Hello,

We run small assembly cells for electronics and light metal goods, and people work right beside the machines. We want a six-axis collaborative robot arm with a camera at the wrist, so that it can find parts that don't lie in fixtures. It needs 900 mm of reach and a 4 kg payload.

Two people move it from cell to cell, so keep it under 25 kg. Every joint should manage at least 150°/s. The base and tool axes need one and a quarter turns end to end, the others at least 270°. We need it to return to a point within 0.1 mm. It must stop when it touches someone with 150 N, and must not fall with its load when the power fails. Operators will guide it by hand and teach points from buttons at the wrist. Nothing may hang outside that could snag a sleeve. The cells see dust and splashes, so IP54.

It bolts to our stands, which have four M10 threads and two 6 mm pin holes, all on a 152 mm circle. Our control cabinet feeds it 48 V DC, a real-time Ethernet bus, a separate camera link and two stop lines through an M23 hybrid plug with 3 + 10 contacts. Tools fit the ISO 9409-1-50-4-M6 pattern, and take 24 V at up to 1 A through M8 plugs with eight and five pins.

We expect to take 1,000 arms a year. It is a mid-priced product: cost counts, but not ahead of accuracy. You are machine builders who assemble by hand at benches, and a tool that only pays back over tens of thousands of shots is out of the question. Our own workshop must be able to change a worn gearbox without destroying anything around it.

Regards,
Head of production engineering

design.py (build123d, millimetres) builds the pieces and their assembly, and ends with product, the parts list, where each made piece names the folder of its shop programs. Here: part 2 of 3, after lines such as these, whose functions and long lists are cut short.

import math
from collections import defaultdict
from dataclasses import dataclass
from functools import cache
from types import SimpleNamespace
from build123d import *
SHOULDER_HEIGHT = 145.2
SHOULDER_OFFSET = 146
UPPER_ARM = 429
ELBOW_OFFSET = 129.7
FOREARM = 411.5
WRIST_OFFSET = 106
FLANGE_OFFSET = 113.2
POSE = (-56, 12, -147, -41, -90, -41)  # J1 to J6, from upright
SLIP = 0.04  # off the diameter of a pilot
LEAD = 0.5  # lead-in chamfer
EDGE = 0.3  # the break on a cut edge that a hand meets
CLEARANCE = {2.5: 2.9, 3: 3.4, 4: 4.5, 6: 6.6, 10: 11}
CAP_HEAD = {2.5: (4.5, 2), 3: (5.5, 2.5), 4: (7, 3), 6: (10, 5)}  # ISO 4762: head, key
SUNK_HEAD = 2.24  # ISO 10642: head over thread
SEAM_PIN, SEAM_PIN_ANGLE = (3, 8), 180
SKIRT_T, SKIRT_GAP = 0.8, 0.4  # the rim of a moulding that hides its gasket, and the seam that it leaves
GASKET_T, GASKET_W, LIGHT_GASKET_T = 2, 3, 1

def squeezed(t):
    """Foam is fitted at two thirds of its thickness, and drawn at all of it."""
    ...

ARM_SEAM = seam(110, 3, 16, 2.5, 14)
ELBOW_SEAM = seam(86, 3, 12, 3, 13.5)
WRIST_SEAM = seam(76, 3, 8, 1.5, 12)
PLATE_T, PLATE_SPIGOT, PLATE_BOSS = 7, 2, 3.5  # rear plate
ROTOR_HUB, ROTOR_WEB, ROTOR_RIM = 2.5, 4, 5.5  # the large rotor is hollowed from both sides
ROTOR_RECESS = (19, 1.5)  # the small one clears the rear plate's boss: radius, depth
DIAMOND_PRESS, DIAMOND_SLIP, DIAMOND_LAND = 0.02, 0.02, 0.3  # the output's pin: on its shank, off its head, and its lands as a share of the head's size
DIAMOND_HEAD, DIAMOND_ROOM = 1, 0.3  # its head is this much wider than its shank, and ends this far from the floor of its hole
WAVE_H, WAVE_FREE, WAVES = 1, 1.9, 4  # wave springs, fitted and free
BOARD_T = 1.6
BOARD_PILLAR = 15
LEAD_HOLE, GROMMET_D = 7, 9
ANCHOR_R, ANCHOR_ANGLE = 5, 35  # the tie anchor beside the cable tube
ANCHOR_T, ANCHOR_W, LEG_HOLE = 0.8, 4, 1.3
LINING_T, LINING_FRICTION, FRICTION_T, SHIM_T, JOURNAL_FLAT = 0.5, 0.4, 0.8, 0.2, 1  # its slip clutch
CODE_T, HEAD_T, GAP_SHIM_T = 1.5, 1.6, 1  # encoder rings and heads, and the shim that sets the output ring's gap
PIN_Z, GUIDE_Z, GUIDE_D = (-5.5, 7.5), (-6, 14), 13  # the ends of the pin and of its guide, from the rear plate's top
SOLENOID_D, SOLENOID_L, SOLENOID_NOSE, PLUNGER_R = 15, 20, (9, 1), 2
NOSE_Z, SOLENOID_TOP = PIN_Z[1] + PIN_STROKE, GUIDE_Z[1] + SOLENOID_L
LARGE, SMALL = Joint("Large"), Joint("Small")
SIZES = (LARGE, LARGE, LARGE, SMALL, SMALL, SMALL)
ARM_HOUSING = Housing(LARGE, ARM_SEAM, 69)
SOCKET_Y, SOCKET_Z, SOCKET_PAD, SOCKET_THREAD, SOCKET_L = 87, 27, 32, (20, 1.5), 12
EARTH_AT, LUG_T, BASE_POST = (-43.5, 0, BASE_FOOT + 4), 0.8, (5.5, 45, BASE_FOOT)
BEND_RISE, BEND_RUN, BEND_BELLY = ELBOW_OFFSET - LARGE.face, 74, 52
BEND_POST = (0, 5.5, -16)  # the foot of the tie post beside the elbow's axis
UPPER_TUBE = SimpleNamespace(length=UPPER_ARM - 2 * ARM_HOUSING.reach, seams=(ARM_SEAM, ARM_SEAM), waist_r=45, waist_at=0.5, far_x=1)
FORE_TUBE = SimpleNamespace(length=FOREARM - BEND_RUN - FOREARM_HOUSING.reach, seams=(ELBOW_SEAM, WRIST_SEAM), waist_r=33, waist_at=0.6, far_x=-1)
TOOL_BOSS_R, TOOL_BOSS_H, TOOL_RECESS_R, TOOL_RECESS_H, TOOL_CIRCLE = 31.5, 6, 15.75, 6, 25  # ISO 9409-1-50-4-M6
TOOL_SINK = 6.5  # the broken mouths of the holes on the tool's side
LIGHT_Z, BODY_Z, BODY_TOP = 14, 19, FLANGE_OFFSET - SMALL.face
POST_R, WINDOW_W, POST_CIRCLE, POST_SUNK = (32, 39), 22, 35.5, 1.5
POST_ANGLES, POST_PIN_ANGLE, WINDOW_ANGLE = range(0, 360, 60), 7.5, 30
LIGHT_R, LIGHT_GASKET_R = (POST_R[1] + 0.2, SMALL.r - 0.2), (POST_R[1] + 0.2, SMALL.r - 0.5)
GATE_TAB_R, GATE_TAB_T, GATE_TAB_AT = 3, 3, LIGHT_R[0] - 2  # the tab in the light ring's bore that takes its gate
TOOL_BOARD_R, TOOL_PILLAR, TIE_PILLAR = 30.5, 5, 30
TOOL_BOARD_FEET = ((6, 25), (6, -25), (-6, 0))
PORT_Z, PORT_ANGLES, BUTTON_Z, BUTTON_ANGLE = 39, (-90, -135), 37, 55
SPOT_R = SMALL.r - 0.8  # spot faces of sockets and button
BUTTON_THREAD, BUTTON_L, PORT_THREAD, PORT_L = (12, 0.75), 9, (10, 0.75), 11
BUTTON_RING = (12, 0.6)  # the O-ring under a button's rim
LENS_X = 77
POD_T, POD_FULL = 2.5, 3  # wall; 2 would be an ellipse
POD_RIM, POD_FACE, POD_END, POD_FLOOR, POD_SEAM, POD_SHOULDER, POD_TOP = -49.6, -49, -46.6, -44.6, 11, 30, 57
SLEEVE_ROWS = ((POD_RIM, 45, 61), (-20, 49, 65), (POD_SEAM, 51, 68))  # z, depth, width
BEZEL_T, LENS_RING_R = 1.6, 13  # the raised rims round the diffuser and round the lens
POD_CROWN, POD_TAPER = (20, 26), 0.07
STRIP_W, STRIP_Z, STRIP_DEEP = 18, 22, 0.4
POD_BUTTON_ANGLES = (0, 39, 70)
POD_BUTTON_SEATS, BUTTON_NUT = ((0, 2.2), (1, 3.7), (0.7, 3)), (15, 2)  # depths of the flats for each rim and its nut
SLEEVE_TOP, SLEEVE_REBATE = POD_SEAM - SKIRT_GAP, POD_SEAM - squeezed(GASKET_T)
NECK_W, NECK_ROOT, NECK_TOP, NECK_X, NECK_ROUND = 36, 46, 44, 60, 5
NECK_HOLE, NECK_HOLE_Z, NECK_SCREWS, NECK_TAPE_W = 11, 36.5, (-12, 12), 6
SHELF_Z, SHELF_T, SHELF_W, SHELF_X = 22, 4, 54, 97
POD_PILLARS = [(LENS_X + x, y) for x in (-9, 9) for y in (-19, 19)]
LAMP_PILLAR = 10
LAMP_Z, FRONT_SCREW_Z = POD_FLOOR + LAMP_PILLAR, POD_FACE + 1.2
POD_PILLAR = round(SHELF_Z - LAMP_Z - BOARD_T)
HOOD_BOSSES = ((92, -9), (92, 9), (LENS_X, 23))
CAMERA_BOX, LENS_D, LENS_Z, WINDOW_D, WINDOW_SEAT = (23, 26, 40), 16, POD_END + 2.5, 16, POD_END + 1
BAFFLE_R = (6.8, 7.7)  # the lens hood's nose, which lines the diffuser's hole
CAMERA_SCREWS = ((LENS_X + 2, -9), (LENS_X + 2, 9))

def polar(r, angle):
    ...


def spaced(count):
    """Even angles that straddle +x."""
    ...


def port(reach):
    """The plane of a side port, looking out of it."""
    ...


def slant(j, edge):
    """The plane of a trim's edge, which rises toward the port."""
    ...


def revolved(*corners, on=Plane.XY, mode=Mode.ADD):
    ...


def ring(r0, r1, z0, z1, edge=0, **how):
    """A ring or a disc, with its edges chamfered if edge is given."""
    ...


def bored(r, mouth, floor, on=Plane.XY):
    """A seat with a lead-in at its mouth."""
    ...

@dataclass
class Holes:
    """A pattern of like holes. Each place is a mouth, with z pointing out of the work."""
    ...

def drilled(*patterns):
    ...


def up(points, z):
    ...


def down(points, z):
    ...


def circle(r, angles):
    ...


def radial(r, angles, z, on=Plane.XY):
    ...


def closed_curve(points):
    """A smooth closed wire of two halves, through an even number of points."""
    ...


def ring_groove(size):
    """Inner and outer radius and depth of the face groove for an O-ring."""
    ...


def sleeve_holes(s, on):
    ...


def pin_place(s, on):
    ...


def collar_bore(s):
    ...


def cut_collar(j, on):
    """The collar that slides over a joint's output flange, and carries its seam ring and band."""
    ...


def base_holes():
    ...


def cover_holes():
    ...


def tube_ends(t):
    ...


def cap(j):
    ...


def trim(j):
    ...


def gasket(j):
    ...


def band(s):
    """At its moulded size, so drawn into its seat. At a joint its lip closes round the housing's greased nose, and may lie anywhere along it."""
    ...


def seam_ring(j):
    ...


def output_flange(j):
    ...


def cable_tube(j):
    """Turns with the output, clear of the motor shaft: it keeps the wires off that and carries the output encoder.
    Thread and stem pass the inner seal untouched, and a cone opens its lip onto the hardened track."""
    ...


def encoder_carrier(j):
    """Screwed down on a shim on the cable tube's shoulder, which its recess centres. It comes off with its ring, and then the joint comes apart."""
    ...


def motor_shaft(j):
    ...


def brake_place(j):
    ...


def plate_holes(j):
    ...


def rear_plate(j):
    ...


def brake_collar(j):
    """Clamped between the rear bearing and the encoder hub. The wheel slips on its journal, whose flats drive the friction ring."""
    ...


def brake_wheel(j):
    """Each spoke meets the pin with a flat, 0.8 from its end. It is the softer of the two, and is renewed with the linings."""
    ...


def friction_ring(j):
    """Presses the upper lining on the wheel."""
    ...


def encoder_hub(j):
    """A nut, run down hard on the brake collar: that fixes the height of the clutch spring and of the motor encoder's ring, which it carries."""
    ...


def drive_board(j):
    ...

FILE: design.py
def rotor(j):
    with BuildPart() as part:
        with BuildSketch(Plane.XY.offset(j.stack_z)):
            Circle(j.rotor_r)
            Circle(j.rotor_bore_r, mode=Mode.SUBTRACT)
            with PolarLocations(j.rotor_r, j.poles):  # gaps between the magnets
                Rectangle(4, 1, mode=Mode.SUBTRACT)
        extrude(amount=j.stack_h)
        if j is LARGE:
            deep = (j.stack_h - ROTOR_WEB) / 2
            for z in (j.stack_z, j.stack_z + j.stack_h - deep):
                ring(j.rotor_bore_r + ROTOR_HUB, j.rotor_r - ROTOR_RIM, z, z + deep, mode=Mode.SUBTRACT)
        else:
            top = j.stack_z + j.stack_h
            ring(0, ROTOR_RECESS[0], top - ROTOR_RECESS[1], top, mode=Mode.SUBTRACT)
    return part.part


def roller_track(j, r, size):
    middle = j.output_z + j.race_w - size - 1
    return (r, middle - size), (r + size, middle), (r, middle + size)


def output_race_holes(j):
    return (Holes("output screws", "tap", j.output_screw[0], j.race_w - 2, down(circle(j.output_circle, spaced(8)), j.output_z), True),
            Holes("output pin", "ream", j.pin_head_d, j.pin_head_h + DIAMOND_ROOM, down(circle(j.output_circle, [0]), j.output_z), True))


def output_race(j):
    """The inner ring of the crossed roller bearing, with its rollers as one ridge."""
    with BuildPart() as part:
        revolved((j.pilot_r, j.output_z, LEAD), (j.race_r, j.output_z, LEAD), *roller_track(j, j.race_r, j.race_w / 4),
                 (j.race_r, j.output_z + j.race_w), (j.pilot_r, j.output_z + j.race_w))
        drilled(*output_race_holes(j))
    return part.part


def gear_clearance(j, z, depth):
    return Holes("gear screws", "drill", CLEARANCE[j.gear_screw[0]], depth, up(circle(j.gear_circle, spaced(12)), z), True)


def outer_race(j):
    r, nose, top = j.race_r + 0.03, j.output_z + 1, j.gear_z - j.spline_t
    with BuildPart() as part:
        revolved((j.race_r + 4, nose), (j.race_outer_r, nose, LEAD), (j.race_outer_r, top - j.lug_t), (j.gear_r, top - j.lug_t), (j.gear_r, top), (r, top),
                 *roller_track(j, r, j.race_w / 4)[::-1], (r, nose + 3), (j.race_r + 4, nose + 3))
        drilled(gear_clearance(j, top, j.lug_t))
    return part.part


def circular_spline(j):
    r, pilot, foot, top = j.cup_r + 0.8, j.spline_pilot_r - SLIP / 2, j.gear_z - j.spline_t, j.seal_z - 0.5
    with BuildPart() as part:
        revolved((r, foot), (j.gear_r, foot), (j.gear_r, j.gear_z, LEAD), (pilot, j.gear_z), (pilot, top, LEAD), (r, top))
        r0, r1, deep = ring_groove(j.gear_ring)
        ring(r0, r1, j.gear_z - deep, j.gear_z, mode=Mode.SUBTRACT)
        drilled(gear_clearance(j, j.gear_z, j.spline_t))
    return part.part


def flexspline(j):
    foot, boss, teeth = j.output_z + j.race_w, j.pilot_r + 6, j.gear_z - j.spline_t
    with BuildPart() as part:
        revolved((j.tube_r + 1, foot), (boss, foot), (boss, foot + 1), (j.cup_r, foot + 1, -1.4), (j.cup_r, teeth - 1), (j.cup_r + 0.7, teeth),
                 (j.cup_r + 0.7, j.gear_z), (j.cup_r - 0.4, j.gear_z), (j.cup_r - 0.4, foot + 1.4, -1), (boss, foot + 1.4), (boss, foot + 3), (j.tube_r + 1, foot + 3))
    return part.part


def wave_generator(j):
    r, foot, pilot = j.cup_r - 0.45, j.gear_z - j.spline_t, j.front_bearing[0] / 2 + SLIP / 2
    seat, mouth = j.tube_seal[1] / 2, j.tube_seal_top - j.tube_seal[2]  # the skirt for the inner seal
    with BuildPart() as part:
        revolved((j.shaft_bore_r, foot), (seat - 1, foot), (seat - 1, j.tube_seal_top), (seat, j.tube_seal_top), (seat, mouth, LEAD), (seat + 1.5, mouth), (seat + 1.5, foot),
                 (r, foot, LEAD), (r, j.gear_z, LEAD), (pilot, j.gear_z, LEAD), (pilot, j.shaft_z), (j.shaft_bore_r, j.shaft_z))
        for z in (foot, j.gear_z - 1):  # the gap between the rings of its thin ball bearing
            ring(r - 4.5, r - 1.2, z, z + 1, mode=Mode.SUBTRACT)
        drilled(Holes("screws", "drill", CLEARANCE[j.wave_screw[0]], j.shaft_z - foot, down(circle(j.wave_circle, spaced(4)), foot), True))
    return part.part


def bearing_inner(bore, outside, width):
    land = bore / 2 + 0.3 * (outside - bore) / 2
    with BuildPart() as part:
        revolved((bore / 2, 0, 0.3), (land, 0), (land, width / 2 - 1), (land + 1, width / 2), (land, width / 2 + 1), (land, width), (bore / 2, width, 0.3))
    return part.part


def bearing_outer(bore, outside, width):
    """The outer ring with the balls and shields."""
    land, rim = bore / 2 + 0.3 * (outside - bore) / 2 + 0.03, outside / 2 - 0.3 * (outside - bore) / 2
    with BuildPart() as part:
        revolved((land, 0.3), (rim, 0.3), (rim, 0), (outside / 2, 0, 0.3), (outside / 2, width, 0.3), (rim, width), (rim, width - 0.3), (land, width - 0.3),
                 (land, width / 2 + 1), (land + 1, width / 2), (land, width / 2 - 1))
    return part.part


def lip_seal(bore, outside, width):
    r0, r1 = bore / 2, outside / 2
    with BuildPart() as part:
        revolved((r0 + 0.6, 0), (r1, 0), (r1, width, 0.3), (r1 - 1, width), (r1 - 1, 1), (r0 + 1.4, 1), (r0 + 1, width - 0.5), (r0, width - 0.5), (r0, width - 1.2))
    return part.part


def o_ring(bore, cord):
    with BuildPart() as part:
        Torus((bore + cord) / 2, cord / 2)
    return part.part


def wave_spring(bore, outside, strip):
    """Drawn 0.1 into what it presses on each side."""
    swing = (WAVE_H - strip) / 2 + 0.1
    edges = [closed_curve([Vector(*polar(r, a), (WAVE_H - strip) / 2 + swing * math.sin(math.radians(WAVES * a))) for a in range(0, 360, 9)]) for r in (bore / 2, outside / 2)]
    lower, upper = edges, [Pos(0, 0, strip) * e for e in edges]
    return Solid(Shell([face for pair in (lower, upper, *zip(lower, upper)) for face in Shell.make_loft(list(pair), ruled=True).faces()]))


def washer(bore, outside, t):
    with BuildPart() as part:
        ring(bore / 2, outside / 2, 0, t)
    return part.part


def lining_sizes(j):
    return round(2 * j.journal_r + 0.6, 1), round(2 * j.friction_r), LINING_T


def clip_sizes(j):
    return j.rear_bearing[1] - 3, j.clip_d, j.clip_t


def make_grommet():
    r = GROMMET_D / 2 + 0.15
    with BuildPart() as part:
        revolved((LEAD_HOLE / 2, -PLATE_T), (r, -PLATE_T, LEAD), (r, 0), (r + 0.8, 0), (r + 0.8, 0.8), (LEAD_HOLE / 2, 0.8, -0.5))
    return part.part


def motor_code_ring(j):
    with BuildPart() as part:
        ring(*j.motor_code, j.code_z, j.code_z + CODE_T, 0.3)
    return part.part


def output_code_ring(j):
    with BuildPart() as part:
        ring(*j.output_code, j.code_z, j.code_z + CODE_T, 0.3)
    return part.part


def make_encoder_head():
    with BuildPart() as part:
        Box(5, 5, HEAD_T, align=(Align.CENTER, Align.CENTER, Align.MAX))
    return part.part


def make_solenoid():
    bore, nose, r, foot = PLUNGER_R + 0.05, SOLENOID_NOSE[0] / 2, SOLENOID_D / 2, GUIDE_Z[1]
    with BuildPart() as part:
        revolved((bore, NOSE_Z), (nose, NOSE_Z), (nose, foot), (r, foot), (r, SOLENOID_TOP, LEAD), (bore, SOLENOID_TOP))
    return part.part


def make_solenoid_plunger():
    """Seated on the solenoid's body. Its tip only pushes the pin."""
    with BuildPart() as part:
        revolved((0, PIN_Z[1]), (PLUNGER_R, PIN_Z[1], 0.3), (PLUNGER_R, SOLENOID_TOP), (3.5, SOLENOID_TOP), (3.5, SOLENOID_TOP + 1.5, 0.3), (0, SOLENOID_TOP + 1.5))
    return part.part


def tie_anchor(j):
    """A foot on a pad of the board, two legs in plated holes, and a waisted tongue over the edge for a cable tie."""
    with BuildPart() as part:
        Box(j.anchor_l, ANCHOR_W, ANCHOR_T, align=(Align.MIN, Align.CENTER, Align.MIN))
        with Locations(*j.anchor_legs):
            Box(ANCHOR_T, ANCHOR_T, BOARD_T - 0.2, align=(Align.CENTER, Align.CENTER, Align.MAX))
        with BuildSketch(Plane.YZ):
            Rectangle(ANCHOR_W, j.tie_h + 3.3, align=(Align.CENTER, Align.MIN))
            with Locations((ANCHOR_W / 2, j.tie_h), (-ANCHOR_W / 2, j.tie_h)):
                Rectangle(1.6, 3.4, mode=Mode.SUBTRACT)
        extrude(amount=ANCHOR_T)
    return part.part


# ================================================================ end module
def body_holes():
    wall, spot = SMALL.r - collar_bore(SMALL.seam) + 1, SMALL.r - SPOT_R
    return dict(flange=Holes("flange screws", "tap", 3, 6.5, down(circle(POST_CIRCLE, POST_ANGLES), BODY_Z + POST_SUNK)),
                dowel=Holes("flange dowel", "ream", SEAM_PIN[0], SEAM_PIN[1] / 2 + 0.5, down(circle(POST_CIRCLE, [POST_PIN_ANGLE]), BODY_Z + POST_SUNK)),
                ports=Holes("tool sockets", "tap", PORT_THREAD[0], wall, radial(SMALL.r, PORT_ANGLES, PORT_Z), True, PORT_THREAD[1], counterbore=(13, spot)),
                button=Holes("button", "tap", BUTTON_THREAD[0], wall, radial(SMALL.r, [BUTTON_ANGLE], BUTTON_Z), True, BUTTON_THREAD[1], counterbore=(15, spot)),
                cable=Holes("camera cable", "drill", NECK_HOLE, wall, radial(SMALL.r, [0], NECK_HOLE_Z), True),
                mount=Holes("camera mount", "tap", 4, wall + 3, [Pos(SMALL.r, y, NECK_HOLE_Z) * Rot(0, 90, 0) for y in NECK_SCREWS], True))


def make_end_body():
    top, ledge = BODY_TOP + SMALL.seam.length, BODY_Z + 11
    with BuildPart() as part:
        revolved((POST_R[0], BODY_Z), (SMALL.r, BODY_Z, 0.3), (SMALL.r, top), (collar_bore(SMALL.seam), top), (collar_bore(SMALL.seam), ledge), (POST_R[0], ledge, LEAD))
        bored(POST_R[1], BODY_Z, BODY_Z + POST_SUNK)
        cut_collar(SMALL, Plane.XY.offset(BODY_TOP))
        drilled(*body_holes().values())
    return part.part


def tool_holes():
    return dict(tool=Holes("tool screws", "tap", 6, 9, down(circle(TOOL_CIRCLE, spaced(4)), 0), sink=TOOL_SINK),
                pin=Holes("tool pin", "ream", 6, 7, down(circle(TOOL_CIRCLE, [0]), 0), sink=TOOL_SINK),
                body=Holes("body screws", "drill", CLEARANCE[3], BODY_Z + POST_SUNK - TOOL_BOSS_H, down(circle(POST_CIRCLE, POST_ANGLES), TOOL_BOSS_H), True, sink=TOOL_SINK, counterbore=(6, 4)),
                dowel=Holes("body dowel", "ream", SEAM_PIN[0], SEAM_PIN[1] / 2, up(circle(POST_CIRCLE, [POST_PIN_ANGLE]), BODY_Z + POST_SUNK)),
                board=Holes("board pillars", "tap", 3, 5, up(TOOL_BOARD_FEET, LIGHT_Z)))


def make_tool_flange():
    top, pilot, boss = BODY_Z + POST_SUNK, POST_R[1] - SLIP / 2, TOOL_BOSS_R - 0.01
    with BuildPart() as part:
        revolved((0, TOOL_RECESS_H), (TOOL_RECESS_R, TOOL_RECESS_H), (TOOL_RECESS_R, 0, LEAD), (boss, 0, LEAD), (boss, TOOL_BOSS_H),
                 (SMALL.r - 0.2, TOOL_BOSS_H, -4), (SMALL.r - 0.2, LIGHT_Z, EDGE), (pilot, LIGHT_Z), (pilot, top, LEAD), (POST_R[0], top), (POST_R[0], LIGHT_Z), (0, LIGHT_Z))
        with BuildSketch(Plane.XY.offset(LIGHT_Z)):  # windows through which the lamps light the ring
            with PolarLocations(POST_CIRCLE, len(POST_ANGLES), WINDOW_ANGLE):
                Rectangle(14, WINDOW_W)
        extrude(amount=top - LIGHT_Z, mode=Mode.SUBTRACT)
        drilled(*tool_holes().values())
    return part.part


def make_light_ring():
    """Its gate is on a tab, which lies free in one of the flange's windows: both sealing faces stay clean."""
    high, (bore, r) = BODY_Z - LIGHT_Z - 2 * squeezed(LIGHT_GASKET_T), LIGHT_R
    with BuildPart() as part:
        revolved((bore + 0.1, 0, LEAD), (r, 0), (r - 0.1, high), (bore, high))
        with BuildSketch(Plane.XY.offset(high)):
            with Locations(polar(GATE_TAB_AT, WINDOW_ANGLE)):
                Circle(GATE_TAB_R)
        extrude(amount=-GATE_TAB_T, taper=2)
    return part.part


def make_light_gasket():
    with BuildPart() as part:
        ring(*LIGHT_GASKET_R, 0, LIGHT_GASKET_T)
    return part.part


def make_tool_board():
    with BuildPart() as part:
        with BuildSketch():
            Circle(TOOL_BOARD_R)
            with Locations(*TOOL_BOARD_FEET):
                Circle(1.6, mode=Mode.SUBTRACT)
        extrude(amount=BOARD_T)
    return part.part


def pod_outline(z, depth, width):
    """Between an ellipse and a rectangle."""
    reach = lambda a: sum(abs(v) ** POD_FULL for v in polar(1, a)) ** (-1 / POD_FULL)
    return closed_curve([Vector(LENS_X + polar(reach(a), a)[0] * depth / 2, polar(reach(a), a)[1] * width / 2, z) for a in range(45, 405, 10)])


@cache
def sleeve_body(inset, foot, top):
    rows = zip((foot, SLEEVE_ROWS[1][0], top), SLEEVE_ROWS)
    return Solid.make_loft([pod_outline(z, depth - 2 * inset, width - 2 * inset) for z, (_, depth, width) in rows])


@cache
def hood_body(inset, foot):
    full = [v - 2 * inset for v in SLEEVE_ROWS[-1][1:]]
    rows = [(foot + (POD_SHOULDER - foot) * k / 7, *full) for k in range(7)]
    for angle in range(0, 81, 8):
        cos, sin = polar(1, angle)
        rows.append((POD_SHOULDER + (POD_TOP - inset - POD_SHOULDER) * sin / polar(1, 80)[1], *(c + (v - c) * cos for v, c in zip(full, POD_CROWN))))
    return Solid.make_loft([pod_outline(z, *(v - POD_TAPER * (z - POD_SEAM) for v in sizes)) for z, *sizes in rows])


@cache
def pod_buttons():
    """The buttons stand square on the strip that runs down one shoulder of the hood: where each rim and each nut bears."""
    seats = []
    for angle, depths in zip(POD_BUTTON_ANGLES, POD_BUTTON_SEATS):
        ray = Axis((LENS_X, 0, STRIP_Z), Vector(0, 0, 1).rotate(Axis.X, angle))
        point, normal = max(hood_body(STRIP_DEEP, POD_SEAM - 1).find_intersection_points(ray), key=lambda hit: (hit[0] - ray.position).dot(ray.direction))
        seats.append([Plane(origin=point, x_dir=(1, 0, 0), z_dir=(0, normal.Y, normal.Z)).offset(-depth).location for depth in depths])
    rims, nuts = zip(*seats)
    return SimpleNamespace(rims=rims, nuts=nuts)


def button_holes():
    return [Holes("button", "drill", BUTTON_THREAD[0] + 0.2, nut + 0.5, [place * Pos(0, 0, rim)], True, counterbore=(BUTTON_THREAD[0] + 2.5, rim) if rim else ())
            for place, (rim, nut) in zip(pod_buttons().rims, POD_BUTTON_SEATS)]


@cache
def hood_skin():
    with BuildPart() as strip:
        with BuildSketch(Plane.XZ.offset(-STRIP_W / 2)):
            with Locations((LENS_X, STRIP_Z + 30)):
                SlotOverall(60, STRIP_W, rotation=90)
        extrude(amount=60)
        add(hood_body(STRIP_DEEP, POD_SEAM - 1), mode=Mode.SUBTRACT)
    with BuildPart() as skin:
        add(hood_body(0, POD_SEAM))
        add(strip.part, mode=Mode.SUBTRACT)
    return skin.part


@cache
def hood_room():
    foot = SHELF_Z + SHELF_T
    with BuildPart() as room:
        add(hood_body(POD_T, POD_SEAM - 1))
        for seat in pod_buttons().nuts:
            split(bisect_by=Plane(seat), keep=Keep.BOTTOM)
        for x, y in HOOD_BOSSES:
            revolved((1.2, 0), (2.9, 0), (3.2, 30), (0, 30), (0, 18), (1.03, 18), on=Plane(origin=(x, y, foot)), mode=Mode.SUBTRACT)
    return room.part


def neck_notch():
    half, top = NECK_W / 2 + squeezed(GASKET_T), NECK_TOP + squeezed(GASKET_T)
    with BuildPart() as notch:
        with BuildSketch(Plane.YZ.offset(SMALL.r)):
            Polygon((-half - 0.25, POD_SEAM - 1), (half + 0.25, POD_SEAM - 1), (half - 0.1, top), (-half + 0.1, top), align=None)
            fillet(vertices().group_by(Axis.Y)[-1], NECK_ROUND + squeezed(GASKET_T))
        extrude(amount=NECK_X + 3 - SMALL.r)
    return notch.part


def make_neck_seal():
    with BuildPart() as part:
        with BuildSketch(Plane.YZ.offset(NECK_X)):
            for grown, mode in ((GASKET_T, Mode.ADD), (0, Mode.SUBTRACT)):
                RectangleRounded(NECK_W + 2 * grown, 2 * (NECK_TOP + grown), NECK_ROUND + grown, mode=mode)
            split(bisect_by=Plane.ZX.offset(POD_SEAM))
        extrude(amount=-NECK_TAPE_W)
    return part.part


def make_camera_hood():
    with BuildPart() as part:
        add(hood_skin())
        add(hood_room(), mode=Mode.SUBTRACT)
        add(neck_notch(), mode=Mode.SUBTRACT)
        drilled(*button_holes())
    return part.part


def seam_outline(z, inset):
    return pod_outline(z, *(v - 2 * inset for v in SLEEVE_ROWS[-1][1:]))


@cache
def sleeve_room():
    with BuildPart() as room:
        add(sleeve_body(POD_T, POD_FLOOR, POD_SEAM + 1))
        add(Solid.make_loft([seam_outline(SLEEVE_REBATE, SKIRT_T), seam_outline(POD_SEAM + 2, SKIRT_T - 0.1)]))  # the gasket's rebate
        revolved((0, POD_END), (16.5, POD_END), (16.6, POD_FLOOR), (0, POD_FLOOR), on=Plane(origin=(LENS_X, 0, 0)))
        for x, y in POD_PILLARS:
            hole = CLEARANCE[3] / 2
            revolved((0, POD_END), (hole, POD_END), (hole + 0.05, POD_FLOOR), (0, POD_FLOOR), on=Plane(origin=(x, y, 0)))
    return room.part


def front_outline(z, inset):
    return pod_outline(z, *(v - 2 * inset for v in SLEEVE_ROWS[0][1:]))


@cache
def sleeve_skin():
    with BuildPart() as skin:
        add(sleeve_body(0, POD_RIM, SLEEVE_TOP))
        add(Solid.make_loft([front_outline(POD_RIM - 1, BEZEL_T - 0.2), front_outline(POD_END, BEZEL_T)]), mode=Mode.SUBTRACT)
    return skin.part


def make_camera_sleeve():
    with BuildPart() as part:
        add(sleeve_skin())
        add(sleeve_room(), mode=Mode.SUBTRACT)
    return part.part


def make_pod_gasket():
    with BuildPart() as part:
        extrude(Face(seam_outline(0, SKIRT_T), [seam_outline(0, SKIRT_T + GASKET_W)]), amount=GASKET_T, dir=(0, 0, 1))
    return part.part


def diffuser_skin():
    with BuildPart() as skin:
        add(Solid.make_loft([front_outline(POD_FACE, BEZEL_T + 0.4), front_outline(POD_END, BEZEL_T + 0.2)]))
        revolved((0, POD_RIM), (LENS_RING_R - 1, POD_RIM), (LENS_RING_R, POD_FACE), (0, POD_FACE), on=Plane(origin=(LENS_X, 0, 0)))
    return skin.part


def diffuser_openings():
    with BuildPart() as openings:
        revolved((0, POD_RIM), (BAFFLE_R[1] + 0.2, POD_RIM), (BAFFLE_R[1] + 0.1, POD_END), (0, POD_END), on=Plane(origin=(LENS_X, 0, 0)))
        head, hole = 3.1, CLEARANCE[3] / 2
        for x, y in POD_PILLARS:
            revolved((0, POD_FACE), (head, POD_FACE), (head, FRONT_SCREW_Z), (hole, FRONT_SCREW_Z), (hole, POD_END), (0, POD_END), on=Plane(origin=(x, y, 0)))
    return openings.part


def make_diffuser():
    with BuildPart() as part:
        add(diffuser_skin())
        add(diffuser_openings(), mode=Mode.SUBTRACT)
    return part.part


def make_lens_hood():
    """Keeps the ring light from the lens and the window. Its barrel is"""
    (eye, nose), seat, bore, top = BAFFLE_R, WINDOW_D / 2 + 0.1, LENS_D / 2 + 0.5, LAMP_Z - 1
    with BuildPart() as part:
        revolved((eye, POD_RIM, 0.3), (nose, POD_RIM, 0.2), (nose, POD_END), (bore + 1.2, POD_END), (bore + 1.2, top, 0.3), (bore, top, LEAD),
                 (bore, WINDOW_SEAT + 1), (seat, WINDOW_SEAT + 1), (seat, WINDOW_SEAT), (eye, WINDOW_SEAT))
    return part.part


def neck_outline():
    root = math.sqrt(SMALL.r ** 2 - (NECK_ROOT / 2) ** 2)
    with BuildSketch() as neck:
        with BuildLine():
            ThreePointArc((root, -NECK_ROOT / 2), (SMALL.r, 0), (root, NECK_ROOT / 2))
            for side in (1, -1):
                Line((root, side * NECK_ROOT / 2), (root + 1.5, side * NECK_ROOT / 2))
                TangentArc((root + 12, side * NECK_W / 2), (root + 1.5, side * NECK_ROOT / 2), tangent=(-1, 0))
            Polyline((root + 12, NECK_W / 2), (NECK_X, NECK_W / 2), (NECK_X, -NECK_W / 2), (root + 12, -NECK_W / 2))
        make_face()
    return neck.sketch


def mount_outline():
    with BuildSketch() as plan:
        with BuildLine():
            FilletPolyline((NECK_X - 1, NECK_W / 2), (NECK_X + 2.5, NECK_W / 2), (NECK_X + 12, SHELF_W / 2), (SHELF_X - 6, SHELF_W / 2), (SHELF_X, 12), (SHELF_X, -12),
                           (SHELF_X - 6, -SHELF_W / 2), (NECK_X + 12, -SHELF_W / 2), (NECK_X + 2.5, -NECK_W / 2), (NECK_X - 1, -NECK_W / 2), radius=6.5)
            Line((NECK_X - 1, -NECK_W / 2), (NECK_X - 1, NECK_W / 2))
        make_face()
        add(neck_outline())
    return plan.sketch


def mount_holes():
    top, deep = SHELF_Z + SHELF_T, NECK_X - SMALL.r + 3
    side = lambda y, z: Pos(NECK_X, y, z) * Rot(0, 90, 0)
    return dict(pillars=Holes("pillars", "tap", 3, SHELF_T, up(POD_PILLARS, top), True),
                screws=Holes("hood and camera screws", "drill", CLEARANCE[3], SHELF_T, up([*HOOD_BOSSES, *CAMERA_SCREWS], top), True),
                leads=Holes("camera and lamp leads", "drill", 11, SHELF_T, up([(NECK_X + 7, 0)], top), True),
                neck=Holes("neck screws", "drill", CLEARANCE[4], deep, [side(y, NECK_HOLE_Z) for y in NECK_SCREWS], True),
                cable=Holes("cable way", "drill", NECK_HOLE, deep, [side(0, NECK_HOLE_Z)], True))


def neck_blends():
    """The two arcs by which the neck runs into the body."""
    return neck_outline().edges().filter_by(GeomType.CIRCLE).sort_by(SortBy.RADIUS)[:2]


def make_camera_mount():
    with BuildPart() as part:
        extrude(Plane.XY.offset(POD_SEAM) * neck_outline(), amount=NECK_TOP - POD_SEAM, dir=(0, 0, 1))
        for blend in neck_blends():  # the neck's rounded shoulders
            on = Plane(origin=(blend.arc_center.X, blend.arc_center.Y, NECK_TOP), x_dir=(0, -blend.arc_center.Y, 0), z_dir=(0, 0, 1))
            with BuildSketch(mode=Mode.PRIVATE) as shoulder:
                with Locations((blend.radius + NECK_ROUND, -NECK_ROUND)):
                    Rectangle(NECK_ROUND + 1, NECK_ROUND + 1, align=(Align.MAX, Align.MIN))
                    Circle(NECK_ROUND, mode=Mode.SUBTRACT)
            section = on * (Plane.XZ * shoulder.sketch)
            revolve(section, Axis(on.origin, (0, 0, -blend.arc_center.Y)), 90, mode=Mode.SUBTRACT)
            extrude(section, amount=NECK_X, dir=(1, 0, 0), mode=Mode.SUBTRACT)
        extrude(Plane.XY.offset(SHELF_Z) * mount_outline(), amount=SHELF_T, dir=(0, 0, 1))
        drilled(*mount_holes().values())
    return part.part


def make_lamp_board():
    with BuildPart() as part:
        with BuildSketch():
            RectangleRounded(36, 50, 12)
            Circle(LENS_D / 2 + 0.5, mode=Mode.SUBTRACT)
            with Locations(*[(x - LENS_X, y) for x, y in POD_PILLARS]):
                Circle(1.6, mode=Mode.SUBTRACT)
        extrude(amount=BOARD_T)
    return part.part


def camera_holes():
    return Holes("screws", "tap", 3, 6, up(CAMERA_SCREWS, SHELF_Z), True)


def make_camera():
    with BuildPart() as part:
        with Locations((LENS_X, 0, SHELF_Z)):
            Box(*CAMERA_BOX, align=(Align.CENTER, Align.CENTER, Align.MAX))
        fillet(part.edges().filter_by(Axis.Z), 2)
        revolved((0, LENS_Z + 1), (3, LENS_Z + 1), (6.5, LENS_Z), (LENS_D / 2, LENS_Z), (LENS_D / 2, 0), (0, 0), on=Plane(origin=(LENS_X, 0, 0)))
        drilled(camera_holes())
    return part.part


def make_window():
    with BuildPart() as part:
        ring(0, WINDOW_D / 2, 0, 1)
    return part.part


def make_button():
    r, (_, groove, deep) = BUTTON_THREAD[0] / 2, ring_groove(BUTTON_RING)
    with BuildPart() as part:
        revolved((0, -BUTTON_L), (r, -BUTTON_L), (r, deep), (groove, deep), (groove, 0), (r + 1.2, 0), (r + 1.2, 0.7), (4.8, 1.8), (3.8, 1.8), (3.8, 0.6),
                 (3.5, 0.6), (3.5, 2.2, -0.6), (0, 2.2))
    return part.part


def make_button_nut():
    with BuildPart() as part:
        ring(BUTTON_THREAD[0] / 2, BUTTON_NUT[0] / 2, -BUTTON_NUT[1], 0)
        with Locations((0, 0, -BUTTON_NUT[1])):
            Box(BUTTON_NUT[0], 1.5, 1.2, mode=Mode.SUBTRACT)
    return part.part


def make_tool_socket():
    r = PORT_THREAD[0] / 2
    with BuildPart() as part:
        revolved((0, -PORT_L), (r, -PORT_L), (r, 0), (r + 1, 0), (r + 1, 1), (4, 1), (4, -4), (0, -4))  # M8 to IEC 61076-2-104
    return part.part


def make_socket_cap():
    with BuildPart() as part:
        with BuildSketch():
            RegularPolygon(6, 6, major_radius=False)
        extrude(amount=3)
        revolved((0, -4), (4, -4), (4, 1), (5, 1), (5, 5, -1), (0, 5))
        with Locations((0, 0, 5)):
            Box(12, 1.2, 2.4, mode=Mode.SUBTRACT)
    return part.part


def make_base_socket():
    r = SOCKET_THREAD[0] / 2
    with BuildPart() as part:
        with BuildSketch():
            RegularPolygon(13, 6, major_radius=False)
        extrude(amount=4)
        revolved((0, -SOCKET_L), (r, -SOCKET_L), (r, 1), (11.5, 1), (11.5, 20, LEAD), (9.5, 20), (9.5, 8), (0, 8))  # M23 coupling
        with BuildSketch(Plane.XY.offset(8)):
            with PolarLocations(6.5, len(BUS_NETS + VIDEO_NETS)):
                Circle(0.5)
            with PolarLocations(2.8, 3):
                Circle(1)
        extrude(amount=8)
    return part.part


# ================================================================ fasteners
def hex_socket(key, top, depth):
    with BuildSketch(Plane.XY.offset(top)) as socket:
        RegularPolygon(key / 2, 6, major_radius=False)
    extrude(socket.sketch, amount=-depth, mode=Mode.SUBTRACT)


def make_cap_screw(d, length):
    head, key = CAP_HEAD[d]
    with BuildPart() as part:
        revolved((0, -length), (d / 2, -length, d / 10), (d / 2, 0), (head / 2, 0), (head / 2, d, d / 10), (0, d))
        hex_socket(key, d, 0.55 * d)
    return part.part


def make_sunk_screw(d, length):
    head = SUNK_HEAD * d / 2
    with BuildPart() as part:
        revolved((0, -length), (d / 2, -length, d / 10), (d / 2, d / 2 - head), (head, 0), (0, 0))
        hex_socket((d + 1) / 2, 0, 0.45 * d)
    return part.part


def make_button_screw(length):
    with BuildPart() as part:
        revolved((0, -length), (1.5, -length, 0.3), (1.5, 0), (2.85, 0), (2.85, 1.65, -1.4), (0, 1.65))
        hex_socket(2, 1.65, 1.1)
    return part.part


def make_tapping_screw():
    with BuildPart() as part:
        revolved((0, -13), (0.3, -13), (1.45, -10.7), (1.45, 0), (2.75, 0), (2.75, 2.4, -1), (0, 2.4))
        with Locations((0, 0, 2.4)):
            Box(3, 0.6, 2.4, mode=Mode.SUBTRACT)
            Box(0.6, 3, 2.4, mode=Mode.SUBTRACT)
    return part.part


def make_dowel(d, length):
    with BuildPart() as part:
        ring(0, d / 2, 0, length, 0.3)
    return part.part


def diamond_pin(j):
    """Its round shank is pressed into the output flange until the head seats. The head is shut in a blind hole of the gear's ring
    and bears there on two lands only, so it sets the angle and leaves the centring to the pilot."""
    (d, length), shank = j.output_pin, j.output_z - j.dish_z
    r, head, land = (d + DIAMOND_PRESS) / 2, (j.pin_head_d - DIAMOND_SLIP) / 2, DIAMOND_LAND * j.pin_head_d / 2
    crest = math.sqrt(head ** 2 - land ** 2) + land * math.tan(math.radians(60))
    with BuildPart() as part:
        revolved((0, 0), (r, 0, 0.3), (r, shank), (head, shank), (head, length, LEAD), (0, length))
        with BuildSketch(Plane.XY.offset(shank)):
            Circle(d)
            waist = crest * math.tan(math.radians(30))
            Polygon((waist, 0), (0, crest), (-waist, 0), (0, -crest), align=None, mode=Mode.SUBTRACT)
        extrude(amount=length, mode=Mode.SUBTRACT)
    return part.part


def pillar_threads(length):
    """Lengths of the stud and of the tapped hole."""
    return (4, 4.2) if length == TOOL_PILLAR else (5, 7)


def make_pillar(length):
    stud, tapped = pillar_threads(length)
    with BuildPart() as part:
        with BuildSketch():
            RegularPolygon(2.75, 6, major_radius=False)
        extrude(amount=length)
        ring(0, 1.5, -stud, 0)
        ring(0, 1.5, length - tapped, length, mode=Mode.SUBTRACT)
    return part.part


# ================================================================ the pieces of the two joint sizes
def make_large_cap():
    return cap(LARGE)


def make_small_cap():
    return cap(SMALL)


def make_large_trim():
    return trim(LARGE)


def make_small_trim():
    return trim(SMALL)


def make_large_gasket():
    return gasket(LARGE)


def make_small_gasket():
    return gasket(SMALL)


def make_large_band():
    return band(LARGE.seam)


def make_small_band():
    return band(SMALL.seam)


def make_large_seam_ring():
    return seam_ring(LARGE)

def make_small_seam_ring():
    return seam_ring(SMALL)


def make_large_output_flange():
    return output_flange(LARGE)


def make_small_output_flange():
    return output_flange(SMALL)


def make_large_cable_tube():
    return cable_tube(LARGE)


def make_small_cable_tube():
    return cable_tube(SMALL)


def make_large_motor_shaft():
    return motor_shaft(LARGE)


def make_small_motor_shaft():
    return motor_shaft(SMALL)


def make_large_rear_plate():
    return rear_plate(LARGE)


def make_small_rear_plate():
    return rear_plate(SMALL)


def make_large_brake_collar():
    return brake_collar(LARGE)


def make_small_brake_collar():
    return brake_collar(SMALL)


def make_large_brake_wheel():
    return brake_wheel(LARGE)


def make_small_brake_wheel():
    return brake_wheel(SMALL)


def make_large_friction_ring():
    return friction_ring(LARGE)


def make_small_friction_ring():
    return friction_ring(SMALL)


def make_large_encoder_hub():
    return encoder_hub(LARGE)


def make_small_encoder_hub():
    return encoder_hub(SMALL)


def make_large_encoder_carrier():
    return encoder_carrier(LARGE)


def make_small_encoder_carrier():
    return encoder_carrier(SMALL)


def make_large_drive_board():
    return drive_board(LARGE)


def make_small_drive_board():
    return drive_board(SMALL)


# ================================================================ frames
def turned_by(angle):
    return Rot(0, 0, angle)


OUTPUT_1 = Pos(0, 0, SHOULDER_HEIGHT)
HOUSING_1 = OUTPUT_1 * turned_by(180 + POSE[0])
OUTPUT_2 = HOUSING_1 * port(SHOULDER_OFFSET).location
HOUSING_2 = OUTPUT_2 * turned_by(POSE[1])
HOUSING_3 = HOUSING_2 * Pos(UPPER_ARM, 0, 0) * turned_by(180)
OUTPUT_3 = HOUSING_3 * turned_by(180 + POSE[2])
BEND = OUTPUT_3 * Pos(0, 0, -ELBOW_OFFSET)
HOUSING_4 = BEND * Pos(FOREARM, 0, 0) * Rot(0, 180, 0)
OUTPUT_4 = HOUSING_4 * turned_by(POSE[3])
HOUSING_5 = OUTPUT_4 * port(WRIST_OFFSET).location.inverse()
OUTPUT_5 = HOUSING_5 * turned_by(POSE[4])
HOUSING_6 = OUTPUT_5 * port(WRIST_OFFSET).location.inverse()
OUTPUT_6 = HOUSING_6 * turned_by(180 + POSE[5])
TOOL = OUTPUT_6 * Pos(0, 0, -FLANGE_OFFSET)

HOUSINGS = (HOUSING_1, HOUSING_2, HOUSING_3, HOUSING_4, HOUSING_5, HOUSING_6)
OUTPUTS = (OUTPUT_1, OUTPUT_2, OUTPUT_3, OUTPUT_4, OUTPUT_5, OUTPUT_6)
LINKS = ("base", "shoulder", "upper arm", "forearm", "wrist 1", "wrist 2", "end module")
HOUSING_NAMES = ("Shoulder housing", "Arm housing", "Arm housing", "Forearm housing", "Wrist housing", "Wrist housing")
ABOVE, BELOW = (0, 0, 1), (0, 0, -1)


def point(frame, *xyz):
    return [round(v, 3) for v in (frame * Pos(*xyz)).position]


def way(frame, xyz):
    return [round(v, 6) for v in (frame * Pos(*xyz)).position - frame.position]


def at_z(z):
    return Pos(0, 0, z)


def head_places(j):
    """The read heads under the board: the motor's, and two opposite ones for the output, whose mean is free of the ring's run-out."""
    return [polar(sum(j.motor_code) / 2, 160), *circle(j.output_code[1] - 1.5, (0, 180))]


def anchor_places(j):
    """The tie anchors on the board: beside the cable tube, at the edge over the side port, and at the notch for the motor's leads."""
    return [turned_by(angle) * Pos(x, 0, j.board_top) * turned_by(180) for angle, x in ((ANCHOR_ANGLE, -ANCHOR_R), (0, j.board_flat + ANCHOR_T), (j.lead_angle, j.lead_r))]


# ================================================================ copies, joins and order
# Every metal thread, the encoder hubs, carriers and solenoids too, goes together with medium threadlocker, and every dowel with retaining compound.
places = defaultdict(list)
bodies = defaultdict(list, {link: [] for link in LINKS})
joins = []


def copy_of(piece, place, body):
    places[piece].append(place)
    bodies[body].append(f"{piece}-{len(places[piece])}")
    return bodies[body][-1]


class Bench:
    """Steps of assembly, given in one frame and for one body unless a step says otherwise."""

    def __init__(self, frame, body, steps=None):
        self.frame, self.body, self.steps = frame, body, [] if steps is None else steps

    def on(self, frame=None, body=None):
        return Bench(frame or self.frame, body or self.body, self.steps)

    def step(self, copies, side=None, travel=100, **more):
        self.steps.append({"put": list(copies), **({"from": way(self.frame, side), "travel": travel} if side else {}), **more})

    def put(self, piece, at=Location(), side=None, travel=100, join=None, **more):
        copies = [copy_of(piece, self.frame * place, self.body) for place in (at if isinstance(at, list) else [at])]
        self.step(copies, side, travel, **more)
        if join:
            joins.extend([name, *join] for name in copies)
        return copies if isinstance(at, list) else copies[0]

    def unit(self, parts, at=Location(), side=None, travel=100):
        copies = [copy_of(piece, self.frame * at, body) for piece, body in parts]
        self.step(copies, side, travel)
        return copies

    def group(self, name, bench, side, travel):
        self.steps.append({"group": name, "steps": bench.steps})
        self.step(["@" + name], side, travel)

    def button(self, place, travel):
        """With its O-ring under its rim."""
        aside = Bench(self.frame * place, self.body)
        button = aside.put("Button")
        aside.put("Button O-ring", at_z(ring_groove(BUTTON_RING)[2] / 2), BELOW, 12)
        self.on(aside.frame).group(f"sealed {button}", aside, ABOVE, travel)
        return button

    def pin_seam(self, s, on, pinned):
        self.on(self.frame * pin_place(s, on)).put("Dowel 3x8", at_z(-SEAM_PIN[1]), ABOVE, 12, (pinned, "press"))

    def close_seam(self, s, on, pinned, band_name):
        """A link's pin goes in now, through its slot, and is punched on through to part the seam; a joint brings its own."""
        if pinned:
            self.pin_seam(s, on, pinned)
        for place in sleeve_holes(s, on).places:
            self.on(self.frame * place).put(f"Sunk screw M{s.screw}x{s.screw_l}", Location(), ABOVE, s.screw_l + 2)
        return self.put(band_name, on.location * at_z(s.lead), in_place="opened")  # a closed ring that waits on the link and is stretched over the screws


def cap_screw(size):
    return "Screw M{}x{}".format(*size)


def build_drive(n):
    """One joint, built on the bench. J1 and J2 stand on their outputs; the others turn the next link."""
    j, frame, out = SIZES[n], HOUSINGS[n], OUTPUTS[n]
    d = SimpleNamespace(j=j, name=f"J{n + 1}", frame=frame, out=out)
    d.case, d.driven = (LINKS[n + 1], LINKS[n]) if n < 2 else (LINKS[n], LINKS[n + 1])
    d.motor, d.brake, d.armature = f"{d.name} rotor", f"{d.name} brake pin", f"{d.name} plunger"
    sized = lambda piece: f"{j.name} {piece}"
    case = d.bench = Bench(frame, d.case)
    spin, output, here, brake = case.on(body=d.motor), case.on(out, d.driven), Location(), brake_place(j)

    d.housing = case.put(HOUSING_NAMES[n])
    d.stator = case.put(sized("stator"), here, ABOVE, join=(d.housing, "glue"))
    case.put(sized("preload spring"), at_z(j.spring_z), ABOVE)
    aside = Bench(frame, d.motor)
    shaft = aside.put(sized("motor shaft"))
    d.rotor = aside.put(sized("rotor"), here, ABOVE, 60, (shaft, "glue"))
    front = aside.unit([(sized("front bearing outer"), d.case), (sized("front bearing inner"), d.motor)], at_z(j.front_z), BELOW, 40)
    case.group(d.motor, aside, ABOVE, 110)
    aside = Bench(frame, d.case)
    d.plate = aside.put(sized("rear plate"))
    aside.put("Brake guide", brake, ABOVE, 20, (d.plate, "press"))
    rear = aside.unit([(sized("rear bearing outer"), d.case), (sized("rear bearing inner"), d.motor)], at_z(j.rear_z), BELOW, 20)
    aside.put(sized("retaining ring"), at_z(j.rear_z - j.clip_t), in_place="wound")  # a spiral ring, wound into its groove
    case.group(f"{d.name} rear plate", aside, ABOVE, 100)
    joins.extend([[front[1], shaft, "press"], [rear[1], shaft, "press"]])
    case.put(cap_screw(j.plate_screw), plate_holes(j)[0].places, ABOVE)
    case.put("Grommet", plate_holes(j)[2].places, ABOVE, join=(d.plate, "press"))

    # The hub is tightened while the shaft's other end can still be held.
    collar = spin.put(sized("brake collar"), here, ABOVE)
    spin.put(sized("brake lining"), at_z(j.wheel_z - LINING_T), ABOVE, join=(collar, "glue"))
    spin.put(sized("brake wheel"), at_z(j.wheel_z) * turned_by(j.pin_angle + 180 / j.spokes), ABOVE)  # on the rotor's body, though it slips under overload
    aside = Bench(frame, d.motor)
    presser = aside.put(sized("friction ring"), at_z(j.friction_z))
    aside.put(sized("brake lining"), at_z(j.friction_z - LINING_T), BELOW, 10, (presser, "glue"))
    spin.group(f"{d.name} friction ring", aside, ABOVE, 100)
    spin.put(sized("clutch shim"), at_z(j.friction_z + FRICTION_T), ABOVE)  # on the journal; 0.1 to 0.3 thick, chosen by the measured slip torque
    spin.put(sized("clutch spring"), at_z(j.nut_z - WAVE_H), ABOVE)
    hub = spin.put(sized("encoder hub"), here, ABOVE)

    case.put(sized("shaft seal"), at_z(j.seal_z + j.shaft_seal[2]) * Rot(180, 0, 0), BELOW, join=(d.housing, "press"))
    d.wave = spin.put(sized("wave generator"), here, BELOW)
    spin.put(cap_screw(j.wave_screw), down(circle(j.wave_circle, spaced(4)), j.gear_z - j.spline_t), BELOW)
    spin.put(sized("tube seal"), at_z(j.tube_seal_top) * Rot(180, 0, 0), BELOW, join=(d.wave, "press"))
    case.put(sized("gear O-ring"), at_z(j.gear_z - ring_groove(j.gear_ring)[2] / 2), BELOW)
    gear = [copy_of(sized(piece), frame, d.case) for piece in ("circular spline", "output bearing outer")]
    d.cup, race = (copy_of(sized(piece), out, d.driven) for piece in ("flexspline", "output bearing inner"))
    case.step([*gear, d.cup, race], BELOW)
    case.put(cap_screw(j.gear_screw), down(circle(j.gear_circle, spaced(12)), j.gear_z - j.spline_t - j.lug_t), BELOW)
    case.put(sized("output seal"), at_z(j.output_z + 1), BELOW, 20, (gear[1], "press"))
    aside = Bench(out, d.driven)
    d.flange = aside.put(sized("output flange"))
    aside.put(sized("diamond pin"), Pos(j.output_circle, 0, j.dish_z), ABOVE, 30, (d.flange, "press"))  # its lands along the bolt circle
    aside.put(sized("cable tube"), here, ABOVE, 30, (d.flange, "press"))
    aside.put(sized("flange O-ring"), at_z(j.output_z - ring_groove(j.flange_ring)[2] / 2), ABOVE, 110)
    case.group(f"{d.name} output", aside, BELOW, 130)
    output.put(cap_screw(j.output_screw), down(circle(j.output_circle, spaced(8)), j.dish_z), BELOW, 30)
    output.pin_seam(j.seam, Plane.XY.offset(-j.face), d.flange)

    spin.put(sized("motor encoder ring"), here, ABOVE, join=(hub, "glue"))
    # The tube's shoulder is gauged from the board's pillars, and the shim chosen (0.1 to 1.9, in steps of 0.05) that leaves the heads their 0.4 gap.
    feet = circle(j.pillar_r, j.pillar_angles)
    case.put(f"Pillar {BOARD_PILLAR}", up(feet, j.deck), ABOVE)
    output.put(sized("encoder shim"), at_z(j.stem_top), ABOVE, 60)
    aside = Bench(out, d.driven)
    carrier = aside.put(sized("encoder carrier"))
    aside.put(sized("output encoder ring"), here, ABOVE, 10, (carrier, "glue"))
    case.group(f"{d.name} output encoder", aside, ABOVE, 60)
    d.spring = case.put("Brake spring", brake * at_z(GUIDE_Z[0]), ABOVE)
    d.pin = case.on(body=d.brake).put("Brake pin", brake, ABOVE)
    d.solenoid, d.plunger = case.unit([("Brake solenoid", d.case), ("Solenoid plunger", d.armature)], brake, ABOVE)

    # A setting sleeve over the tube's end centres the board by its hole while the upper pillars are tightened.
    aside = Bench(frame, d.case)
    d.board = aside.put(sized("drive board"), at_z(j.board_z))
    aside.put("Encoder head", up(head_places(j), j.board_z), BELOW, 10, (d.board, "solder"))
    d.anchors = aside.put(sized("tie anchor"), anchor_places(j), ABOVE, 10, (d.board, "solder"))
    case.group(f"{d.name} board", aside, ABOVE, 60)
    d.pillars = case.put(f"Pillar {j.cap_pillar}", up(feet, j.board_top), ABOVE)
    return d


def build_end_module():
    e = SimpleNamespace(bench=Bench(TOOL, LINKS[6]))
    bench, here, holes, board_z = e.bench, Location(), body_holes(), LIGHT_Z + TOOL_PILLAR
    e.flange = bench.put("Tool flange")
    bench.put(f"Pillar {TOOL_PILLAR}", up(TOOL_BOARD_FEET, LIGHT_Z), ABOVE)
    e.board = bench.put("Tool board", at_z(board_z), ABOVE)
    bench.put("Screw M3x5", up(TOOL_BOARD_FEET[:2], board_z + BOARD_T), ABOVE)
    e.post = bench.put("Tie post", Pos(*TOOL_BOARD_FEET[2], board_z + BOARD_T) * turned_by(30), ABOVE)
    bench.put("Dowel 3x8", tool_holes()["dowel"].places[0] * at_z(-SEAM_PIN[1] / 2), ABOVE, join=(e.flange, "press"))
    bench.put("Light gasket", at_z(LIGHT_Z), ABOVE)
    bench.put("Light ring", at_z(LIGHT_Z + squeezed(LIGHT_GASKET_T)), ABOVE)
    bench.put("Light gasket", at_z(BODY_Z - LIGHT_GASKET_T), ABOVE)
    e.body = bench.put("End body", here, ABOVE)
    bench.put("Screw M3x16", down(circle(POST_CIRCLE, POST_ANGLES), TOOL_BOSS_H + 4), BELOW)
    bench.put("Small seam ring", at_z(BODY_TOP), ABOVE, 30, (e.body, "glue"))
    sunk = at_z(SPOT_R - SMALL.r)
    e.sockets = [bench.on(TOOL * place * sunk).put(name, here, ABOVE, 30) for name, place in zip(TOOL_SOCKETS, holes["ports"].places)]
    for place in holes["ports"].places:
        bench.on(TOOL * place * sunk).put("Socket cap", at_z(1), ABOVE, 20)
    e.button = bench.button(holes["button"].places[0] * sunk, 30)
    build_pod(bench, e)
    return e


def build_pod(bench, e):
    """The lamp's lead is threaded through the bare mount, while shelf and neck are open."""
    here = Location()
    e.mount = bench.put("Camera mount", here, (1, 0, 0), 40)
    e.neck_screws = bench.put("Screw M4x25", mount_holes()["neck"].places, (1, 0, 0), 60)
    e.camera = bench.put("Camera", here, BELOW)
    e.camera_screws = bench.put("Button screw M3x8", up(CAMERA_SCREWS, SHELF_Z + SHELF_T), ABOVE)
    bench.put(f"Pillar {POD_PILLAR}", down(POD_PILLARS, SHELF_Z), BELOW)
    bench.put("Neck seal", here, ABOVE, 40, (e.mount, "glue"))
    aside = Bench(TOOL, LINKS[6])
    aside.put("Camera hood")
    e.buttons = [aside.button(place, 20) for place in pod_buttons().rims]
    for place in pod_buttons().nuts:
        aside.on(TOOL * place).put("Button nut", here, BELOW, 7)
    bench.group("hood", aside, ABOVE, 40)
    bench.put("Tapping screw", down(HOOD_BOSSES, SHELF_Z), BELOW)
    e.lamp = bench.put("Lamp board", Pos(LENS_X, 0, LAMP_Z), BELOW, 30)
    e.lamp_pillars = bench.put(f"Pillar {LAMP_PILLAR}", down(POD_PILLARS, LAMP_Z), BELOW, 30)
    aside = Bench(TOOL, LINKS[6])
    sleeve = aside.put("Camera sleeve")
    aside.put("Pod gasket", at_z(SLEEVE_REBATE), ABOVE, 10, (sleeve, "glue"))
    front = Bench(TOOL, LINKS[6])
    diffuser = front.put("Diffuser", join=(sleeve, "glue"))
    hood = front.put("Lens hood", Pos(LENS_X, 0, 0), ABOVE, 10, (diffuser, "glue"))
    front.put("Camera window", Pos(LENS_X, 0, WINDOW_SEAT), ABOVE, 20, (hood, "glue"))
    aside.group("front", front, BELOW, 20)
    bench.group("sleeve", aside, BELOW, 70)
    bench.put("Sealing screw M3x8", down(POD_PILLARS, FRONT_SCREW_Z), BELOW, 30)


def build_arm():
    """From the base outward; the caps go on when all is plugged."""
    drives, end = [build_drive(n) for n in range(6)], build_end_module()
    line, here = Bench(Location(), LINKS[0]), Location()

    def ring_on(d, bench, link):
        bench.on(d.out, d.driven).put(f"{d.j.name} seam ring", at_z(-d.j.face), ABOVE, 30, (link, "glue"))

    def close_joint(d):
        d.band = line.on(d.out, d.driven).close_seam(d.j.seam, Plane.XY.offset(-d.j.face), None, f"{d.j.name} band")

    j1, j2, j3, j4, j5, j6 = drives
    base = line.put("Base")
    j1.socket = line.on(base_holes()["socket"].places[0]).put("Base socket", here, ABOVE, 30)
    j1.post = line.put("Tie post", Pos(*BASE_POST) * turned_by(30), ABOVE)
    j1.earth = line.put("Earth screw", Pos(*EARTH_AT) * at_z(LUG_T), ABOVE)  # through the lug of the socket's earth lead, while the base is open
    ring_on(j1, line, base)
    line.on(j1.frame).group(j1.name, j1.bench, ABOVE, 40)
    close_joint(j1)
    ring_on(j2, line, j1.housing)
    line.on(j2.frame).group(j2.name, j2.bench, ABOVE, 40)
    close_joint(j2)

    arm = line.on(j2.frame * port(ARM_HOUSING.reach).location, LINKS[2])
    arm.put("Upper arm", here, ABOVE, 40)
    arm.close_seam(ARM_SEAM, tube_ends(UPPER_TUBE)[0], j2.housing, "Arm band")
    arm.group(j3.name, j3.bench, ABOVE, 40)
    j3.link_band = arm.close_seam(ARM_SEAM, tube_ends(UPPER_TUBE)[1], j3.housing, "Arm band")

    aside = Bench(BEND, LINKS[3])
    bend = aside.put("Elbow bend")
    ring_on(j3, aside, bend)
    j3.post = aside.put("Tie post", Pos(*BEND_POST), ABOVE)
    line.on(BEND).group("elbow", aside, BELOW, 40)
    close_joint(j3)
    arm = line.on(BEND * port(BEND_RUN).location, LINKS[3])
    arm.put("Forearm", here, ABOVE, 30)
    arm.close_seam(ELBOW_SEAM, tube_ends(FORE_TUBE)[0], bend, "Elbow band")
    arm.group(j4.name, j4.bench, ABOVE, 30)
    j4.link_band = arm.close_seam(WRIST_SEAM, tube_ends(FORE_TUBE)[1], j4.housing, "Forearm band")

    for d, following in ((j4, j5), (j5, j6)):
        ring_on(d, following.bench, following.housing)
        line.on(d.frame).group(following.name, following.bench, BELOW, 30)
        close_joint(d)
    line.on(TOOL).group("end module", end.bench, BELOW, 30)
    close_joint(j6)

    for d in drives:
        j, bench, aside = d.j, line.on(d.frame, d.case), Bench(d.frame, d.case)
        bench.put(f"{j.name} gasket", slant(j, j.rim).location, ABOVE, j.crown, (d.housing, "glue"))
        rim = aside.put(f"{j.name} trim")
        aside.put(f"{j.name} cap", here, ABOVE, 10, (rim, "glue"))
        bench.group(f"{d.name} cap", aside, ABOVE, j.crown)
        bench.put("Sealing screw M3x8", up(circle(j.pillar_r, j.pillar_angles), j.pad_z + j.cap_t), ABOVE, 20)
    line.put("Base cover", at_z(0.5), BELOW, 20)
    line.put("Sunk screw M3x8", [at_z(0.5) * place for place in cover_holes().places], BELOW, 20)
    return drives, end, line.steps


# ================================================================ wiring
BUS_NETS = ("STO1", "TXP", "TXN", "RXP", "RXN", "STO2")
VIDEO_NETS = ("CAM_TXP", "CAM_TXN", "CAM_RXP", "CAM_RXN")
TOOL_SOCKETS = ("Digital socket", "Analogue socket")
TOOL_SOCKET_NETS = (("TOOL_24V", "DI0", "DI1", "DI2", "DO0", "DO1", "DO2", "GND"), ("TOOL_24V", "DI3", "DO3", "AI", "GND"))
CAMERA_NETS = ("+5V", *VIDEO_NETS, "GND")
POD_KEYS = {"Point": "J6", "Vision": "J9", "Grip": "J10"}
COLOURS = ("white", "brown", "green", "yellow", "grey", "pink", "blue", "red")  # DIN 47100
TIE_OFF = 2.3  # from an anchor's tongue to the middle of its bundle
VIDEO_PLUG_AT, VIDEO_PLUG_LIFT = (14, 4), 17
CUT_LENGTHS = {"Large": (36, 60, 52), "Small": (31, 34, 40), "Base": (33, 210, 51, 60, 24, 64), "Shoulder": (179, 41, 34, 40, 51, 57, 24),
               "Upper arm": (425, 41, 34, 40, 41, 120, 40), "Forearm": (172, 435, 51, 64, 24, 38, 26, 29), "Wrist 1": (139, 40, 38, 27, 34, 26, 29),
               "Wrist 2": (139, 40, 38, 27, 34, 26, 29), "Tool": (111, 38, 38, 27, 28, 27, 25),
               "Digital socket": (34,), "Analogue socket": (30,), "Free button": (30,), "Camera": (74,), "Lamp": (125,),
               "Point button": (90,), "Vision button": (96,), "Grip button": (100,)}


def run(lengths, *stops):
    """Puts the free length after each end or hold but the last."""
    out = []
    for stop in stops[:-1]:
        out += [stop, next(lengths)] if isinstance(stop, str) else [stop]
    return [*out, stops[-1]]


def leads(copy, frame, at, out, **more):
    return {"on": copy, "by": "lead", "at": point(frame, *at), "out": way(frame, out), **more}


def tie(copy, frame, *at, along=ABOVE):
    return {"tie": copy, "at": point(frame, *at), "along": way(frame, along)}


def anchor_tie(d, n):
    return tie(d.anchors[n], d.frame * anchor_places(d.j)[n], -TIE_OFF, 0, d.j.tie_h)


def video_plug(d, side):
    """One half of the inline pair that takes the camera's link past a drive board."""
    return {"by": "PicoBlade 4", "body": d.case, "at": point(d.frame, *VIDEO_PLUG_AT, d.j.board_top + VIDEO_PLUG_LIFT),
            "out": way(d.frame, (side, 0, 0)), "row": way(d.frame, (0, 1, 0))}


def by_tube(d):
    """A board's tie beside the cable tube, and the way from there out of the joint."""
    j = d.j
    return SimpleNamespace(board=d.board, power="J1" if j is LARGE else "J2", plus="+48V", video=video_plug(d, -1), tie=anchor_tie(d, 0),
                           way=[point(d.frame, 0, 0, z) for z in (j.stack_z, j.dish_z)])


def by_port(d):
    j = d.j
    return SimpleNamespace(board=d.board, power="J2" if j is LARGE else "J1", plus="+48V" if j is LARGE else "+48V>INLET", video=video_plug(d, 1),
                           tie=anchor_tie(d, 1), way=[point(d.frame, j.plate_flat + 4, 0, j.sleeve_z)])


def trunk_wires(power, amps, plus, nets):
    """48 V, the stop channels at the two ends of the bus plug, and four twisted pairs; what one node sends the next receives."""
    single, paired = "AWG28 {} PTFE flex".format, "AWG28 {} PTFE flex twisted pair".format
    return [["GND", "up power.1", "down power.1", f"{power} black PTFE flex", amps], [plus, "up power.2", "down power.2", f"{power} red PTFE flex", amps],
            *[[BUS_NETS[k], f"up bus.{k + 1}", f"down bus.{k + 1}", single(colour), 0.02] for k, colour in ((0, "orange"), (5, "violet"))],
            *[[nets(BUS_NETS[k], BUS_NETS[pin]), f"up bus.{k + 1}", f"down bus.{pin + 1}", paired(colour), 0.02]
              for k, pin, colour in zip((1, 2, 3, 4), (3, 4, 1, 2), COLOURS)],
            *[[net, f"up video.{k}", f"down video.{k}", paired(colour), 0.02] for k, (net, colour) in enumerate(zip(VIDEO_NETS, COLOURS[4:]), 1)]]


def tails(lengths, side):
    """From a tie to the three plugs."""
    return [run(lengths, side, f"{side} power"), *[{"via": run(lengths, side, f"{side} {plug}"), "cover": "twisted"} for plug in ("bus", "video")]]


def trunk(name, after, up, down, power, amps, cover=None, **holds):
    """From one board to the next. Through a joint its wires and pairs lie loose, so that each takes the twist by itself."""
    lengths, ends = iter(CUT_LENGTHS[name]), {}
    for side, node, bus in (("up", up, "J4"), ("down", down, "J3")):
        ends |= {f"{side} {plug}": {"board": node.board, "ref": ref, "keyed": "labels IN and OUT"} for plug, ref in (("power", node.power), ("bus", bus))}
        ends[f"{side} video"] = node.video
    stops = ["up", *up.way, *down.way[::-1], "down"]
    ties = [k for k, stop in enumerate(stops) if isinstance(stop, str)]
    *loose, last = [run(lengths, *stops[a:b + 1]) for a, b in zip(ties, ties[1:])]
    return {"name": name, "after": after, "ends": ends, "holds": {"up": up.tie, "down": down.tie, **holds},
            "runs": [*loose, {"via": last, "cover": cover} if cover else last, *tails(lengths, "up"), *tails(lengths, "down")],
            "wires": trunk_wires(power, amps, down.plus, lambda sent, received: f"{sent}B>{received}A")}
